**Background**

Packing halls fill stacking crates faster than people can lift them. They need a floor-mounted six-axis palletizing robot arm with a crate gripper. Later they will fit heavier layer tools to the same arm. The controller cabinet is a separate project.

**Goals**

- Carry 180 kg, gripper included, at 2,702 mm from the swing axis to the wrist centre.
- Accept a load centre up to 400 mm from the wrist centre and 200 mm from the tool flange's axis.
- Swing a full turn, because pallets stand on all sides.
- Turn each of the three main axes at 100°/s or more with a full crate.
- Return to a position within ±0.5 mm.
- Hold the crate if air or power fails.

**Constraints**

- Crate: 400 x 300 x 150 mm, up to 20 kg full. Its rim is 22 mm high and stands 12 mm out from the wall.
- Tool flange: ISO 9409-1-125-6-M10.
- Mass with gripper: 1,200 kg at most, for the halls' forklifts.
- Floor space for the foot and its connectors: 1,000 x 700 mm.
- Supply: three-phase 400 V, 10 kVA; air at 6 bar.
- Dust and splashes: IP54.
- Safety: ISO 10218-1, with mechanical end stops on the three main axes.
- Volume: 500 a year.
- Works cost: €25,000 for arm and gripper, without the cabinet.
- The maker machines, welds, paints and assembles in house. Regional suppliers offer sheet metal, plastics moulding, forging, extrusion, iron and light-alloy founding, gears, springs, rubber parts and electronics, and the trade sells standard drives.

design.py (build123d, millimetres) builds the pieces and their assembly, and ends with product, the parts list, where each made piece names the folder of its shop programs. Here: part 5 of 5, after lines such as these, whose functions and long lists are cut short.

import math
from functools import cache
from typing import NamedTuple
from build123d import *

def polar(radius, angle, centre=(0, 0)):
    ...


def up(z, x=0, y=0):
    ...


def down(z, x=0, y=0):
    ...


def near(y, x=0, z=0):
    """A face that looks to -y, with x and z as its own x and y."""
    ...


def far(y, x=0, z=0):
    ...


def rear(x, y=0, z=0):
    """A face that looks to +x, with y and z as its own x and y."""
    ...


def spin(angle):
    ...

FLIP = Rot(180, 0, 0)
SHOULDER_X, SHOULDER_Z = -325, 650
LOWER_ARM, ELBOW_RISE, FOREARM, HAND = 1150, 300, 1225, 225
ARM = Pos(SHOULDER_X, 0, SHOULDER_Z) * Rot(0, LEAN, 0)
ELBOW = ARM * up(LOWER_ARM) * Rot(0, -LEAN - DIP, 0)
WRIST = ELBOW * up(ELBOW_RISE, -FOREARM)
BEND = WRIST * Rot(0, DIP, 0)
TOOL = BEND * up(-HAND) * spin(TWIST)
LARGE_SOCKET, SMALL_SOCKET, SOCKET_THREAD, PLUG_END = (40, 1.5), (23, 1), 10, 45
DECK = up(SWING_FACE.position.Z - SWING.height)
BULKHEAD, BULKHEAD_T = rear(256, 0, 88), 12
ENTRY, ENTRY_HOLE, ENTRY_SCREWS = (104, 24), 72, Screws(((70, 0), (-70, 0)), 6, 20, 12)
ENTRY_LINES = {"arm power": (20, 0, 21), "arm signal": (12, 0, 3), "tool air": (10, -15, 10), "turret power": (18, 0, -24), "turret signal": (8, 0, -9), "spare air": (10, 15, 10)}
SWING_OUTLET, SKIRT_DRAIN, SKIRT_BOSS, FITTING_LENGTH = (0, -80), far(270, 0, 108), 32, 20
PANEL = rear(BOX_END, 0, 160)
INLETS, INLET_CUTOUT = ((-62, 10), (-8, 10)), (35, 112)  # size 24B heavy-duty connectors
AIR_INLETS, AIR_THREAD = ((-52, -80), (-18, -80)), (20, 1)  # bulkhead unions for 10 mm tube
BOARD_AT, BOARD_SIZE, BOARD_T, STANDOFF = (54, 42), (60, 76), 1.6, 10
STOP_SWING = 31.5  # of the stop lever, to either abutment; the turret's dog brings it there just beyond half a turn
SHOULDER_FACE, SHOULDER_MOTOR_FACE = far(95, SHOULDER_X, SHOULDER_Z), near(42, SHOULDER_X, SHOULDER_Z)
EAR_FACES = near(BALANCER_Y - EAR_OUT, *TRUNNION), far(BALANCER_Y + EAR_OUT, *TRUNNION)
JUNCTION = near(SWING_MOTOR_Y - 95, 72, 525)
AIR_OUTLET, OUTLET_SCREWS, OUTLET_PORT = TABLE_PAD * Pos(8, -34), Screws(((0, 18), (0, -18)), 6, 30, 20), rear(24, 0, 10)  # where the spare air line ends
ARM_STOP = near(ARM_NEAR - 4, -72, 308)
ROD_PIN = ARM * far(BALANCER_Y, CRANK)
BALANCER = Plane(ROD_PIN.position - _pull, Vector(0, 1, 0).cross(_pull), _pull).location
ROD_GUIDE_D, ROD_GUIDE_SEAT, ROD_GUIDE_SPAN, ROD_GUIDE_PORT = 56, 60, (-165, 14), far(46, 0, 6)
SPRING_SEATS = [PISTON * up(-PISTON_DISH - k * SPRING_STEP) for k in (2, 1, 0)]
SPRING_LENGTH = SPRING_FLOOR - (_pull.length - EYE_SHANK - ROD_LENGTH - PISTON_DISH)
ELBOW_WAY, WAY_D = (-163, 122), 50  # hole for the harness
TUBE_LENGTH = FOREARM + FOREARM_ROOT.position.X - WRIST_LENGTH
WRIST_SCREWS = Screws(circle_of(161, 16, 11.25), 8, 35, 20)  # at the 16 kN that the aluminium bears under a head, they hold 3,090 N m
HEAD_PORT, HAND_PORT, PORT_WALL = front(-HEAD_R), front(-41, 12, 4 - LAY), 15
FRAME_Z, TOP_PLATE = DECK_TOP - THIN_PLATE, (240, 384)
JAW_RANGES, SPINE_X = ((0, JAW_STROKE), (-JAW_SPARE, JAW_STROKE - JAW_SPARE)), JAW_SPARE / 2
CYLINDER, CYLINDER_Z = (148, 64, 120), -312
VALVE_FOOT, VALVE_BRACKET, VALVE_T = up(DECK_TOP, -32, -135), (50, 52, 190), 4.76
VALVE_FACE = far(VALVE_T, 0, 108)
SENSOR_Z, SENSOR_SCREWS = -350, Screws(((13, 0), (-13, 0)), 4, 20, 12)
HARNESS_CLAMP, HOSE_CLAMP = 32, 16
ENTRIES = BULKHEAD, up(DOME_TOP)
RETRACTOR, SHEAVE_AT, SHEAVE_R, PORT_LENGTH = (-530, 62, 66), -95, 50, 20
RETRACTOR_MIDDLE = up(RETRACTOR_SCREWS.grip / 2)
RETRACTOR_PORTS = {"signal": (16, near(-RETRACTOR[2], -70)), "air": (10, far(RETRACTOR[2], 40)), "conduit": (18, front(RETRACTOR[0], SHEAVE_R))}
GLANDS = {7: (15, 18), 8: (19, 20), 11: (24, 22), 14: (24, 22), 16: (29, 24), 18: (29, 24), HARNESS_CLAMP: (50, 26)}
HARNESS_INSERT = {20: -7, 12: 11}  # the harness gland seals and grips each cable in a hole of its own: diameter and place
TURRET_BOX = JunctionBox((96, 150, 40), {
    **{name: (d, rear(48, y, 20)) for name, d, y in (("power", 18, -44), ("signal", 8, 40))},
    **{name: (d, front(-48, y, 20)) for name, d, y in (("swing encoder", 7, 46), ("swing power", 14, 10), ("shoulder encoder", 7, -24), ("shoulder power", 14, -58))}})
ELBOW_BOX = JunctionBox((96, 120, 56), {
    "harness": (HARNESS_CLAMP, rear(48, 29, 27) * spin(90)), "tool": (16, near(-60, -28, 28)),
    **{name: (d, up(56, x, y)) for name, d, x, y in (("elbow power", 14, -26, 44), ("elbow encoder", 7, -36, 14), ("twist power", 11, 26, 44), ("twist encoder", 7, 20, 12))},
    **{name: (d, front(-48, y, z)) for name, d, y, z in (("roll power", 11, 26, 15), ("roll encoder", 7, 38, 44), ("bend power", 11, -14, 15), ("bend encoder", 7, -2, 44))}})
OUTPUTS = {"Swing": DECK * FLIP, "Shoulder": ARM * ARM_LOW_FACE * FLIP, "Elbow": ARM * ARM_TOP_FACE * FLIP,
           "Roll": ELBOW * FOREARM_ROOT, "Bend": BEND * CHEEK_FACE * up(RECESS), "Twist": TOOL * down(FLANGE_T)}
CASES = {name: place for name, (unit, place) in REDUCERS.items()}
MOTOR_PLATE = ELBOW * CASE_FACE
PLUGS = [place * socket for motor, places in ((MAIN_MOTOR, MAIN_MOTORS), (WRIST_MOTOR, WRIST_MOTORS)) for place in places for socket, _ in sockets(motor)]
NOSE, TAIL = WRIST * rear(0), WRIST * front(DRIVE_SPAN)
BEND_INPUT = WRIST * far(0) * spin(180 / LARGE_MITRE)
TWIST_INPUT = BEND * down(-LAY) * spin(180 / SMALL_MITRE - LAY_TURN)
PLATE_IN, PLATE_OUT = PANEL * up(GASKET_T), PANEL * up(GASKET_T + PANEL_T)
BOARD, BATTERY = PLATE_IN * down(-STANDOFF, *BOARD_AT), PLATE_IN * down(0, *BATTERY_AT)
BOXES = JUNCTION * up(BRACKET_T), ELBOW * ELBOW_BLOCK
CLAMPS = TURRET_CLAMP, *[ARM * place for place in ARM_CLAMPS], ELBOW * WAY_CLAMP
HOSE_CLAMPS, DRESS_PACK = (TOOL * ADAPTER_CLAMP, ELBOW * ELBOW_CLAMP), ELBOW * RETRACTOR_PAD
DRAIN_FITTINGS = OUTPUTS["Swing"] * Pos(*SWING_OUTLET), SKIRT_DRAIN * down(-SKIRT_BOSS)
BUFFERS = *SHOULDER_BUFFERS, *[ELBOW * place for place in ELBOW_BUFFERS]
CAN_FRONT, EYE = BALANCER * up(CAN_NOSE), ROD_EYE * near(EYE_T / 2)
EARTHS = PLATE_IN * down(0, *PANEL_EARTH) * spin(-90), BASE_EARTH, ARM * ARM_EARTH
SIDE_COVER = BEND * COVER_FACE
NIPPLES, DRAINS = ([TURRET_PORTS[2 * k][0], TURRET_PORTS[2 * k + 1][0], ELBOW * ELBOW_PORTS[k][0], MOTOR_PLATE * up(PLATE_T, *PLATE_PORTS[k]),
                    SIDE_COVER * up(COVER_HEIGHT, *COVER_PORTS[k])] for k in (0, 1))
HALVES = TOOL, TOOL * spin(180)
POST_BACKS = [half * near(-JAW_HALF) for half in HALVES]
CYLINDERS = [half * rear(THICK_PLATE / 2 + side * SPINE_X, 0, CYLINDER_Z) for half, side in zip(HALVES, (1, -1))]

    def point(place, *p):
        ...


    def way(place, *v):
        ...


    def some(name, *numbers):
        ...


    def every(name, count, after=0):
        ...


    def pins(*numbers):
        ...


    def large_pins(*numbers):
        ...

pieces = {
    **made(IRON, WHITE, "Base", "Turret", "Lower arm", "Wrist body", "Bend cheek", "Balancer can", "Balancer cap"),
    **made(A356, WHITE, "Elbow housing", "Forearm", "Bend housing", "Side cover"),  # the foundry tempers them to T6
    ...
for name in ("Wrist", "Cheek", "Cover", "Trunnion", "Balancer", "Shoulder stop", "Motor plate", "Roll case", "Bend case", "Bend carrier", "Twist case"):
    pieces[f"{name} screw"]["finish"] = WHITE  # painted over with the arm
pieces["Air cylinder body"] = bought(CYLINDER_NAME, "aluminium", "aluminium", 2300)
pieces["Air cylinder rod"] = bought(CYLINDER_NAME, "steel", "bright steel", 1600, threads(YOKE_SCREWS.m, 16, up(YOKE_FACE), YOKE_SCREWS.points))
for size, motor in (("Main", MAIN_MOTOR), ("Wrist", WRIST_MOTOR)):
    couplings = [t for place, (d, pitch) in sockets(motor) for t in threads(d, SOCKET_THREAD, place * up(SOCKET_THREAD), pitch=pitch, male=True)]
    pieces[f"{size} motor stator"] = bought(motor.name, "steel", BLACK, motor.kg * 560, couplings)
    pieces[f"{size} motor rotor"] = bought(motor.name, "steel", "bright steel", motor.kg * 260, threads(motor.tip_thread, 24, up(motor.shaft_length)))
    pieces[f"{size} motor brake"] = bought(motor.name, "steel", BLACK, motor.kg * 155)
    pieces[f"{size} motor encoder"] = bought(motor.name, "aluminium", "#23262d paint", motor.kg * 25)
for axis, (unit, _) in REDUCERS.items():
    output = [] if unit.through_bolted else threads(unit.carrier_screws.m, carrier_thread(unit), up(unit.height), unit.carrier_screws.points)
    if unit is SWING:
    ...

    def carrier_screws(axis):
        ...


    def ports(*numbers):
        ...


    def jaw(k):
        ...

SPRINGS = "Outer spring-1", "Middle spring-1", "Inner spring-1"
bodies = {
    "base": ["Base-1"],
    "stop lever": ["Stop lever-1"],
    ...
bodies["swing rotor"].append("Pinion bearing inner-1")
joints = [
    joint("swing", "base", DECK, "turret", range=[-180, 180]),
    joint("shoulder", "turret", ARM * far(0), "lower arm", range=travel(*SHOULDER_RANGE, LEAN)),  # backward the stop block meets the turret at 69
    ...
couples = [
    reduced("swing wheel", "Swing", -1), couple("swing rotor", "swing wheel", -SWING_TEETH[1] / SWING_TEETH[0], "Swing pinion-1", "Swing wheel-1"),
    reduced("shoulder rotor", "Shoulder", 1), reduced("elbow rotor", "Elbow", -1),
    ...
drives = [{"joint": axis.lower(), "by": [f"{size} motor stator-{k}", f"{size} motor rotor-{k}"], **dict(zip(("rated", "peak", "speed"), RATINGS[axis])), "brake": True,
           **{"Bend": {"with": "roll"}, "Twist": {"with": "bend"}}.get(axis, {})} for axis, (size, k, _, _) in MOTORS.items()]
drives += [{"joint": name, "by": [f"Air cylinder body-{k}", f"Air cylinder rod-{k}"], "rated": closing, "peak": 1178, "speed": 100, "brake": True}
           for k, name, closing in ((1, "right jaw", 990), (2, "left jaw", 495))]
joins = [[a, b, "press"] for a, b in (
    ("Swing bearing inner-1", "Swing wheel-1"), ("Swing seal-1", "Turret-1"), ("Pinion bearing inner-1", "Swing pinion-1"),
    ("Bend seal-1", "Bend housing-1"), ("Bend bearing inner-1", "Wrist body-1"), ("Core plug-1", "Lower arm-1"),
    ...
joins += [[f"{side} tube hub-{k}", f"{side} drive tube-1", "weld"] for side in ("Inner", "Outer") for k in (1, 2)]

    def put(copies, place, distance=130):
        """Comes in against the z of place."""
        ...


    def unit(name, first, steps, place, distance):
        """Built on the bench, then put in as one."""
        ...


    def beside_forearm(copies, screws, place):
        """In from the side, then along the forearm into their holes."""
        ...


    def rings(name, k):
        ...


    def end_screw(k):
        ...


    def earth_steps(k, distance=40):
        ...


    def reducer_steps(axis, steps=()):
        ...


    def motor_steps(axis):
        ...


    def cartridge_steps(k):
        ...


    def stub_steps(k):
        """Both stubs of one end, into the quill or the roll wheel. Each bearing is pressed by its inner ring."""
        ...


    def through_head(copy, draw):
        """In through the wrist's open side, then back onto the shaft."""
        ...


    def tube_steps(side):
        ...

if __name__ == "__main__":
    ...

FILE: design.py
    def jaw_steps(k):
        steps = []
        for n, side in ((2 * k + 1, HALVES[k] * near(0)), (2 * k + 2, HALVES[k] * far(0))):
            steps += [put(f"Jaw lever-{n}", side), put(every("Lever screw", 2, 2 * n - 2), side), put(f"Guide bush-{n}", CYLINDERS[k] * FLIP),
                      put(f"Jaw hook-{n}", CYLINDERS[k]), put(every("Hook screw", 2, 2 * n - 2), side)]
        return [put([f"Air cylinder body-{k + 1}", f"Air cylinder rod-{k + 1}"], CYLINDERS[k], 200), put(every("Cylinder screw", 2, 2 * k), CYLINDERS[k], 200),
                *unit(f"jaw {k + 1}", f"Jaw plate-{k + 1}", steps, CYLINDERS[k], 100), put(every("Jaw screw", 4, 4 * k), CYLINDERS[k])]

    def post_steps(k):
        inside = POST_BACKS[k] * FLIP
        steps = [put(pins(k + 2), TOOL), put(f"Guide rod-{k + 1}", CYLINDERS[k], 300), put(f"Guide set screw-{k + 1}", inside),
                 put(f"Gripper guard-{k + 1}", inside), put(every("Guard screw", 2, 2 * k), inside)]
        return unit(f"post {k + 1}", f"Gripper post-{k + 1}", steps, TOOL * FLIP, 100)

    ABOVE, BELOW, VALVE = up(0), down(0), TOOL * VALVE_FOOT * VALVE_FACE
    order = [
        {"put": ["Base-1"]},
        *unit("turret", "Turret-1", [
            put("Swing seal-1", BELOW),
            *reducer_steps("Swing", [*unit("swing wheel", "Swing wheel-1", [put(rings("Swing", 1), ABOVE)], ABOVE, 130), put(every("Swing wheel screw", 6), ABOVE)]),
            *unit("cable tube", "Cable tube-1", [put("Tube O-ring-1", ABOVE, 220)], BELOW, 220), put(every("Tube screw", 4), BELOW)], ABOVE, 300),
        put(carrier_screws("Swing"), BELOW, 200), *[put(f"Drain fitting-{k + 1}", place) for k, place in enumerate(DRAIN_FITTINGS)], put("Drain plug-8", SKIRT_DRAIN),
        put(["Cable entry-2", "Air outlet-1"], ABOVE), put(some("Entry screw", 3, 4) + every("Outlet screw", 2), ABOVE),
        put("Stop lever-1", ABOVE), put("Stop pin-1", ABOVE), put("Stop pin screw-1", ABOVE),
        *motor_steps("Swing"),
        put("Harness clamp-1", ABOVE), put("Clamp screw-1", ABOVE), put(ports(1), ABOVE, 40),
        *[put(f"Buffer-{k + 1}", BUFFERS[k], 40) for k in (0, 1)], *reducer_steps("Shoulder"),
        put("Lower arm-1", OUTPUTS["Shoulder"], 300), put(carrier_screws("Shoulder"), OUTPUTS["Shoulder"]),
        put(ports(2), SHOULDER_MOTOR_FACE), *motor_steps("Shoulder"),
        put(["Shoulder stop-1", "Core plug-1"], ARM * ARM_STOP), put(every("Shoulder stop screw", 3), ARM * ARM_STOP),

        put(some("Harness clamp", 2, 3) + every("Window grommet", 2), CLAMPS[1]), put(some("Clamp screw", 2, 3), CLAMPS[1]), *earth_steps(3),
        *unit("balancer", "Balancer can-1", [
            *unit("rod guide", "Rod guide-1", [put("Rod bush-1", BALANCER * FLIP), put("Rod bush-2", BALANCER), put("Rod wiper-1", BALANCER),
                                               put("Small grease nipple-1", CAN_FRONT * ROD_GUIDE_PORT)], BALANCER, 200), put(every("Rod guide screw", 4), BALANCER),
            *[put([f"Trunnion bearing-{k + 1}", f"Trunnion bearing ball-{k + 1}"], face) for k, face in enumerate(EAR_FACES)],
            *[put(name, BALANCER * FLIP, 520) for name in SPRINGS],
            *unit("balancer rod", "Rod eye-1", [put(["Eye bearing-1", "Eye bearing ball-1"], EYE),
                                                put("Rod stud-1", BALANCER * FLIP), put("Balancer rod-1", BALANCER * FLIP)], BALANCER, 520),
            put("Spring plate-1", BALANCER * FLIP), put("Rod screw-1", BALANCER * FLIP),
            put("Balancer cap-1", BALANCER * FLIP), put(every("Balancer screw", 8), BALANCER * FLIP)], BALANCER * FLIP, 600),
        put("Trunnion pin-1", EAR_FACES[0]), put(every("Trunnion screw", 4), EAR_FACES[0]),
        put("Trunnion pin-2", EAR_FACES[1]), put(every("Trunnion screw", 4, 4), EAR_FACES[1]),
        put("Rod pin-1", ROD_PIN), put(every("Rod pin screw", 3), ROD_PIN), put("Cap plug-1", BALANCER * FLIP),
        *unit("elbow", "Elbow housing-1", [
            put("Harness grommet-1", CASES["Elbow"]), put("Harness clamp-4", CLAMPS[3], 40), put("Clamp screw-4", CLAMPS[3], 40), *reducer_steps("Elbow"),
            *[put(f"Buffer-{k + 1}", BUFFERS[k], 40) for k in (2, 3)], put("Nose bearing-1", MOTOR_PLATE),
            put("Elbow junction box-1", BOXES[1], 30), put(every("Elbow box screw", 2), BOXES[1])], OUTPUTS["Elbow"] * FLIP, 200),
        put(carrier_screws("Elbow"), OUTPUTS["Elbow"]), put(ports(3), NIPPLES[2]), *motor_steps("Elbow"),
        *reducer_steps("Roll", [*unit("forearm", "Forearm-1", [put("Outer stub seal-2", MOTOR_PLATE)], OUTPUTS["Roll"], 130), put(carrier_screws("Roll"), MOTOR_PLATE)]),
        *unit("roll wheel", "Roll wheel-1", stub_steps(2), MOTOR_PLATE, 300), put(every("Roll wheel screw", 6), MOTOR_PLATE),
        *[put(copy, MOTOR_PLATE) for copy in ("Bend wheel-1", "Gear circlip-2", "Twist wheel-1")], *end_screw(2),
        *tube_steps("Inner"), *tube_steps("Outer"),
        *unit("wrist", "Wrist body-1", [
            *unit("quill", "Quill-1", [*stub_steps(1), put("Outer stub seal-1", NOSE), put("Quill shim-1", TAIL)], NOSE, 300), put(every("Quill screw", 4), NOSE, 200),
            *[through_head(*step) for step in (("Large mitre gear-1", 43), ("Gear circlip-1", 24), ("Small mitre gear-1", 24), ("Gear washer-1", 8))],
            put("Gear screw-1", WRIST * HEAD_PORT), put("Drain plug-6", WRIST * HEAD_PORT),
            *reducer_steps("Bend", [put("Large mitre gear-2", BEND_INPUT * FLIP), put("Gear circlip-3", BEND_INPUT * FLIP)]),
            put("Seal sleeve-1", SIDE_COVER), *unit("hand", "Bend housing-1", [put("Bend seal-1", SIDE_COVER), put("Drain plug-7", BEND * HAND_PORT)], SIDE_COVER, 250),
            put(large_pins(1), OUTPUTS["Bend"]), put("Bend cheek-1", OUTPUTS["Bend"]), put(every("Cheek screw", 8) + carrier_screws("Bend"), OUTPUTS["Bend"]),
            put(rings("Bend", 1), SIDE_COVER),
            *cartridge_steps(1), *cartridge_steps(2), put("Side gear-1", SIDE_COVER), *end_screw(6), put("Side gear-2", SIDE_COVER), *end_screw(7),
            put("Side cover-1", SIDE_COVER), put(every("Cover screw", 8) + ports(5), SIDE_COVER),
            *reducer_steps("Twist", [put("Small mitre gear-4", TWIST_INPUT * FLIP), *end_screw(5)]),
            put("Tool flange-1", BELOW), put(carrier_screws("Twist") + ["Tool dowel-1"], BELOW)], TAIL, 350),
        *beside_forearm(every("Wrist screw", 16), WRIST_SCREWS, OUTPUTS["Roll"] * down(TUBE_LENGTH)),
        put("Hose clamp-2", HOSE_CLAMPS[1]), put("Clamp screw-6", HOSE_CLAMPS[1]), put("Conduit retractor-1", DRESS_PACK), put(every("Retractor screw", 4), DRESS_PACK),
        put(pins(1), MOTOR_PLATE), put("Motor plate-1", MOTOR_PLATE), put(every("Motor plate screw", 9) + ports(4), MOTOR_PLATE),
        *motor_steps("Roll"), *motor_steps("Bend"), *motor_steps("Twist"),
        put("Junction bracket-1", JUNCTION), put(every("Bracket screw", 2), JUNCTION), put("Turret junction box-1", JUNCTION), put("Junction cover-1", JUNCTION),
        put(every("Turret box screw", 2), JUNCTION),
        {"put": ["Cable entry-1"], "path": [[100, 0, 0], [0, 0, PANEL.position.Z - BULKHEAD.position.Z], [220, 0, 0]]},
        put(every("Entry screw", 2), PANEL, 300), *earth_steps(2, 300),
        put("Connector gasket-1", PANEL), put(every("Panel spacer", 8), PANEL),
        *unit("connector plate", "Connector plate-1", [
            put(["Power connector-1", "Signal connector-1", *every("Air fitting", 2), "Vent plug-1"], PANEL), put(every("Connector screw", 8), PANEL),
            put(every("Standoff", 4) + ["Battery pack-1"], BOARD),
            put("Battery board-1", BOARD), put(every("Board screw", 4) + every("Battery screw", 2), BOARD), *earth_steps(1)], PANEL, 100),
        put(every("Panel screw", 8), PANEL),
        *unit("column", "Gripper column-1", [
            put(large_pins(2), ABOVE), put(large_pins(3), BELOW), put("Gripper adapter-1", ABOVE), put(every("Adapter screw", 6), ABOVE),
            put("Hose clamp-1", HOSE_CLAMPS[0]), put("Clamp screw-5", HOSE_CLAMPS[0])], BELOW, 100), put(every("Tool screw", 6), BELOW, 200),
        *unit("gripper frame", "Top plate-1", [
            *unit("spine", "Gripper spine-1", [put(pins(4), ABOVE)], BELOW, 130), *post_steps(0), *post_steps(1), put(every("Frame screw", 6), ABOVE),
            put("Valve bracket-1", ABOVE), put(every("Valve bracket screw", 2), ABOVE), put("Solenoid valve-1", VALVE), put(every("Valve screw", 2), VALVE),
            put("Crate sensor-1", POST_BACKS[0]), put(every("Sensor screw", 2), POST_BACKS[0])], BELOW, 250),
        put(every("Column screw", 6), BELOW, 250), *jaw_steps(0), *jaw_steps(1),
        {**put("Crate-1", BELOW), "aside": {copy: way(CYLINDERS[k], 0, 0, JAW_RANGES[k][1]) for k in (0, 1) for copy in jaw(k)}},  # with the jaws open
    ]

    def on(body, place, *points):
        """Stations of a cable on one body: x, y, z in place, and then the way that it runs there, where this is fixed."""
        return [(body, Vector(point(place, *p[:3])), Vector(way(place, *p[3:])) if p[3:] else None) for p in points]

    def headed(stations):
        laid = []
        for k, (body, p, heading) in enumerate(stations):
            if heading is None:
                before, after = p - stations[k - 1][1], stations[k + 1][1] - p
                heading = before.normalized() * after.length + after.normalized() * before.length
            laid.append((body, p, heading.normalized()))
        return laid

    def strand(stations, u, v):
        """One cable of a bundle that starts level, u above and v beside its middle."""
        laid, side, before = [], Vector(0, 0, 1), Vector()
        for body, p, heading in headed(stations):
            side, before = side - (before + heading) * side.dot(heading) / (1 + before.dot(heading)), heading
            laid.append((body, p + side * u + heading.cross(side) * v, heading))
        return laid

    def cable(d, *runs, finish="black rubber"):
        return {"d": d, "finish": finish, "through": [[body, list(p), list(heading)] for body, p, heading in headed(sum(runs, []))]}

    def plug(body, k):
        return on(body, PLUGS[k], (0, 0, PLUG_END, 0, 0, -1))

    def gland(name, sense=1, x=0):
        """Where a cable leaves its junction box, or with sense -1 enters it."""
        body, box, place = ("turret", TURRET_BOX, BOXES[0]) if name in TURRET_BOX.glands else ("elbow", ELBOW_BOX, BOXES[1])
        d, seat = box.glands[name]
        return on(body, place * seat, *[(x, 0, z, 0, 0, sense) for z in (0, GLANDS[d][1])[::sense]])

    def retractor_port(name, sense=-1):
        return on("elbow", DRESS_PACK * RETRACTOR_MIDDLE * RETRACTOR_PORTS[name][1], (0, 0, PORT_LENGTH, 0, 0, sense))

    def lug(body, k):
        return on(body, EARTHS[k], (15, 0, 2.85, -1, 0, 0))

    # The trunk in the base, as x, y, height over the bulkhead's entry, heading and twist. One turn in the connector room lets the plate be drawn out,
    # and 1 m lies free between the two entries, to take the swing's half turn each way
    TRUNK = [(380, -30, 72, 180, 0), (320, 30, 54, 90, 0), (380, 90, 36, 0, 0), (440, 30, 18, -90, 0), (380, -30, 0, 180, 0), (284, 0, 0, 180, 0), (240, 0, 0, 180, 0),
             (160, -60, 0, 240, 0), (-50, -195, 0, 180, -45), (-170, -90, 0, 90, -90), (-80, 0, 0, 0, -90)]

    def from_inlet(name, y, z, *through):
        """One line from the connector plate to the top of the turret's entry."""
        _, u, v = ENTRY_LINES[name]
        frames = [Pos(a, b, BULKHEAD.position.Z + lift) * spin(heading) * rear(0) * spin(twist) for a, b, lift, heading, twist in TRUNK] + [DECK * up(-12)]
        return (on("base", ABOVE, (PLATE_OUT.position.X - 20, y, z, -1, 0, 0), *through) + [s for frame in frames for s in on("base", frame, (u, v, 0, 0, 0, 1))]
                + on("turret", ENTRIES[1], *[(u, v, height, 0, 0, 1) for height in (0, ENTRY[1])]))

    def clamped(body, place, sense, bore=HARNESS_CLAMP):
        return on(body, place, (0, 0, bore / 2 + 3, 0, sense, 0))

    HARNESS = (on("turret", ABOVE, (-40, 75, 452, -2, 3, 0), (-90, 146, 404)) + clamped("turret", CLAMPS[0], 1)
               + on("turret", ABOVE, (-235, 320, 385), (-310, 385, 500), (SHOULDER_X, 385, SHOULDER_Z - 30)) + clamped("lower arm", CLAMPS[1], -1)
               + on("lower arm", ARM, (-28, 322, 340), (-22, 250, 522), (6, 238, 688), (13, 310, 856))
               + clamped("lower arm", CLAMPS[2], -1) + on("lower arm", ARM, (0, 375, LOWER_ARM - 20))
               + on("elbow", ELBOW, (ELBOW_WAY[0], 290, ELBOW_WAY[1], -0.1, -1, 0.1)) + clamped("elbow", CLAMPS[3], -1))
    AIR, EARTH = "#d9dde2 plastic", "#8fb82a plastic"

    # Supply rails. All but the battery's come from the controller's cabinet (3 x 400 V, 10 kVA), which is left out.
    #   400 V from six servo amplifiers behind the cabinet's breaker, 21 A at stall and 53 A peak for motors 1 to 3, 8.5 and 21 A for motors 4 to 6:
    #     power connector (70 and 40 A) > 18 and 20 mm trunks (6 and 1.5 mm2) > junction boxes (76 A) > one power lead a motor (70 and 30 A plugs).
    #   Protective earth: power connector > lugs on the connector plate and the base, and along the trunks to the lower arm's lug and to each motor's frame.
    #   24 V, 6 A from the six brake outputs: two cores in each of the same cables. The stop buttons on cabinet and pendant
    #     open two contactors ahead of the amplifiers and this rail, and the brakes fall in.
    #   5 V, 1 A and the encoders' serial lines: signal connector > 8 and 12 mm trunks > junction boxes > one encoder lead a motor.
    #   3.6 V, 1 mA to keep the encoders' turn counts: battery pack > battery board > signal connector. A new pack is plugged in before the old comes out.
    #   24 V, 0.5 A from the tool outputs and inputs: 12 mm trunk > elbow box > retractor > tool conduit > valve coils, reed switches, crate sensor.
    #   Air at 6 bar: line A to the retractor, tool conduit, valve and cylinders; line B to the self-closing outlet on the turret. Neither enters a junction box.
    #     The left jaw closes at 3 bar. Line pressure holds the rod locks open, so without air both jaws stay where they are; without current the valve does.
    cables = [
        cable(20, from_inlet("arm power", INLETS[0][0], 198), strand(HARNESS, -6, 0), gland("harness", -1, HARNESS_INSERT[20])),
        cable(12, from_inlet("arm signal", INLETS[1][0], 146), strand(HARNESS, 9.9, 1.2), gland("harness", -1, HARNESS_INSERT[12])),
        cable(10, from_inlet("tool air", AIR_INLETS[1][0], 80, (474, AIR_INLETS[1][0], 80, -1, 0, 0), (442, -33, 114, 0, 0, 1), (442, -33, 140, 0, 0, 1), (408, -20, 174, -1, 0.3, 0)), strand(HARNESS, 5.7, -9.4),
              on("elbow", ELBOW, (-190, 134, 108, -1, 0, 0), (-222, 136, 142, 0, 0.2, 1)), retractor_port("air"), finish=AIR),
        cable(18, from_inlet("turret power", INLETS[0][0], 140), on("turret", ABOVE, (75, -36, 452), (178, -110, 474), (212, -200, 481, 0, -1, 0)), gland("power", -1)),
        cable(8, from_inlet("turret signal", INLETS[1][0], 128), on("turret", ABOVE, (75, -26, 478), (160, -110, 535), (192, -220, 562)), gland("signal", -1)),
        cable(10, from_inlet("spare air", AIR_INLETS[0][0], 80, (474, AIR_INLETS[0][0], 80, -1, 0, 0), (440, -74, 118, 0, 0, 1)),
              on("turret", ABOVE, (75, 6, 420), (200, 5, 398), (305, -5, 388), (365, -90, 372), (325, -195, 350), (245, -198, 346)),
              on("turret", AIR_OUTLET * OUTLET_PORT, (0, 0, 0, 0, 0, -1)), finish=AIR),
        cable(10, *[on("base", place, (0, 0, FITTING_LENGTH, 0, 0, sense)) for place, sense in zip(DRAIN_FITTINGS, (1, -1))], finish=AIR),  # the swing reducer's drain tube
        cable(14, gland("swing power"), on("turret", ABOVE, (-58, -273, 522, -1, 0, -0.2)), plug("turret", 0)),
        cable(7, gland("swing encoder"), on("turret", ABOVE, (-60, -266, 564)), plug("turret", 1)),
        cable(14, gland("shoulder power"), on("turret", ABOVE, (-110, -258, 450), (-170, -170, 462), (-195, -88, 514)), plug("turret", 2), finish="grey rubber"),
        cable(7, gland("shoulder encoder"), on("turret", ABOVE, (-130, -272, 480), (-196, -200, 495), (-220, -125, 532)), plug("turret", 3), finish="grey rubber"),
        cable(14, gland("elbow power"), on("elbow", ELBOW, (56, -42, 114), (121, -48, 46), (131, -47, -57)), plug("elbow", 4)),
        cable(7, gland("elbow encoder"), on("elbow", ELBOW, (50, -80, 102), (108, -89, 45), (110, -89, -60)), plug("elbow", 5)),
        cable(11, gland("roll power"), plug("elbow", 6)),
        cable(7, gland("roll encoder"), plug("elbow", 7)),
        cable(11, gland("bend power"), on("elbow", ELBOW, (-170, -160, 112), (-150, -186, 195), (-140, -160, 258)), plug("elbow", 8)),
        cable(7, gland("bend encoder"), on("elbow", ELBOW, (-118, -150, 114), (-92, -172, 195), (-98, -158, 258)), plug("elbow", 9)),
        cable(11, gland("twist power"), on("elbow", ELBOW, (-56, 34, 160), (-26, 72, 226), (-26, 150, 240), (-82, 206, 245)), plug("elbow", 10)),
        cable(7, gland("twist encoder"), on("elbow", ELBOW, (-74, 44, 130), (-50, 80, 220), (-44, 146, 240), (-74, 180, 245)), plug("elbow", 11)),
        cable(16, gland("tool"), on("elbow", ELBOW, (-146, -19, -70), (-100, -67, -142), (-101, -139, -123), (-178, -160, -35),
                                    (-275, -122, 80), (-327, -136, 200), (-327, -140, 315), (-326, -112, 418)),
              clamped("elbow", HOSE_CLAMPS[1], 1, HOSE_CLAMP), on("elbow", ELBOW, (-335, 118, 457, 0, 1, 0)), retractor_port("signal")),
        # 0.74 m of the tool conduit hang free behind the wrist, and the bend takes 0.7 m of them. The retractor pays out up to 0.7 m more as roll and twist wind it on
        cable(16, on("elbow", DRESS_PACK * RETRACTOR_MIDDLE, (RETRACTOR[0] + 20, -SHEAVE_R, 0, 1, 0, 0),
                     *[(*polar(SHEAVE_R, a, (SHEAVE_AT, 0)), 0, *polar(1, a + 90), 0) for a in range(-90, 91, 45)]),
              retractor_port("conduit", 1), on("elbow", ELBOW, (-1020, 250, 205)), on("forearm", ELBOW, (-1195, 265, 110)),
              on("gripper", TOOL, (85, 135, -5)), clamped("gripper", HOSE_CLAMPS[0], 1, HOSE_CLAMP), on("gripper", TOOL, (-15, -121, -40, -1, -0.1, 0))),
        *[cable(6, on("gripper", TOOL, (7 * side - 32, -109.5, z, 0, 1, 0), (side * x, -60, FRAME_Z, 0, 0, -1), (side * port, -20, CYLINDER_Z + CYLINDER[1] / 2, 0, 0, -1)), finish=AIR)
          for side in (1, -1) for z, x, port in ((-72, 64, 62), (-52, 77, 100), (-32, 90, 120))],
        *[cable(3, on("gripper", TOOL, (4 * side - 32, -109.5, -82, 0, 1, 0), (side * 78, -85, FRAME_Z, 0, 0, -1), (side * 80, -55, CYLINDER_Z + CYLINDER[1] / 2, 0, 0, -1))) for side in (1, -1)],
        cable(4, on("gripper", TOOL, (-49, -121, -70, -1, 0, 0), (-72, -150, -105), (-45, -202, -170), (0, -195, SENSOR_Z + 15, 0, 0, -1))),
        cable(3, on("base", BATTERY, (0, -28, 20, 0, -1, 0)), on("base", BOARD, (0, 38, 22), (0, 25, BOARD_T, 0, 0, -1)), finish="red plastic"),
        cable(3, on("base", BOARD, (0, -24, BOARD_T, 0, 0, 1), (-30, -20, 36)), on("base", PLATE_OUT, (INLETS[1][0], 50, -20, 0, 0, 1)), finish="red plastic"),
        cable(4, on("base", PLATE_OUT, (INLETS[0][0], -36, -20, 0, 0, -1), (-34, -16, -50), (-8, 2, -48), (24, 5, -24)), lug("base", 0), finish=EARTH),
        cable(4, on("base", PLATE_OUT, (INLETS[0][0], 58, -20, 0, 0, -1)), on("base", ABOVE, (400, -75, 150), (300, -58, 245)), lug("base", 1), finish=EARTH),
        cable(4, on("lower arm", CLAMPS[1], (13, -10, 26, 0.3, -1, 0), (32, -55, 16)), lug("lower arm", 2), finish=EARTH),
    ]


    def pose(swing, shoulder, elbow, twist, roll=0, tip=0):
        """The bend axis keeps the crate level, unless it is tipped."""
        return {"swing": swing, "shoulder": shoulder, "elbow": elbow, "roll": roll, "bend": tip - shoulder - elbow, "twist": twist}

    product = {
        "name": "Six-axis palletizing robot with spring balancer and crate gripper",
        "yearly": 500,
        "pieces": pieces, "bodies": bodies, "joins": joins, "joints": joints, "couples": couples, "drives": drives, "order": order, "cables": cables,
        "loops": [{"between": ["balancer rod", "lower arm"], "at": point(ROD_PIN), "axis": way(ROD_PIN)}],
        "followers": [{"joint": "stop lever", "between": ["Stop lever-1", "Turret-1"], "pushed": True}],
        "stops": [{"joint": name, "at": end, "between": [f"Air cylinder rod-{k}", f"Air cylinder body-{k}"]} for k, name in ((1, "right jaw"), (2, "left jaw")) for end in JAW_RANGES[k - 1]]
        + [{"joint": "stop lever", "at": end, "between": ["Stop lever-1", "Base-1"]} for end in (-STOP_SWING, STOP_SWING)],
        "springs": [{"copy": name, "from": ["balancer", point(seat, 0, 0, SPRING_LENGTH)], "to": ["balancer rod", point(seat)]} for name, seat in zip(SPRINGS, SPRING_SEATS)],
        "tools": [{"on": "Tool flange-1", "at": point(TOOL), "payload_kg": 180}],
        "carries": [{"on": ["Tool flange-1"], "newtons": 1766}],
        "stands": False, "mounted": ["Base-1"],  # by the installer's eight M20 anchors
        "show": [{"move": pose(35, 4, 12, 20, 15, 10), "seconds": 1.3}, {"move": pose(80, -20, 14, 90), "seconds": 1.3},
                 {"move": pose(80, -42, 2, 90), "seconds": 1.1}, {"move": {"right jaw": JAW_RANGES[0][1], "left jaw": JAW_RANGES[1][1]}, "seconds": 0.4},
                 {"move": {"right jaw": 0, "left jaw": 0}, "seconds": 0.4}, {"move": pose(80, -20, 14, 90), "seconds": 1}, {"move": pose(0, 0, 0, 0), "seconds": 1.5}],
        # 970 kg for the arm, and an estimate of 26 kg for gripper and crate
        "spec": {"grams": 996000, "volts": 400, "watts": 10000, "ip": 54, "mates": [["Tool flange-1", "PCD 125"]]},
    }
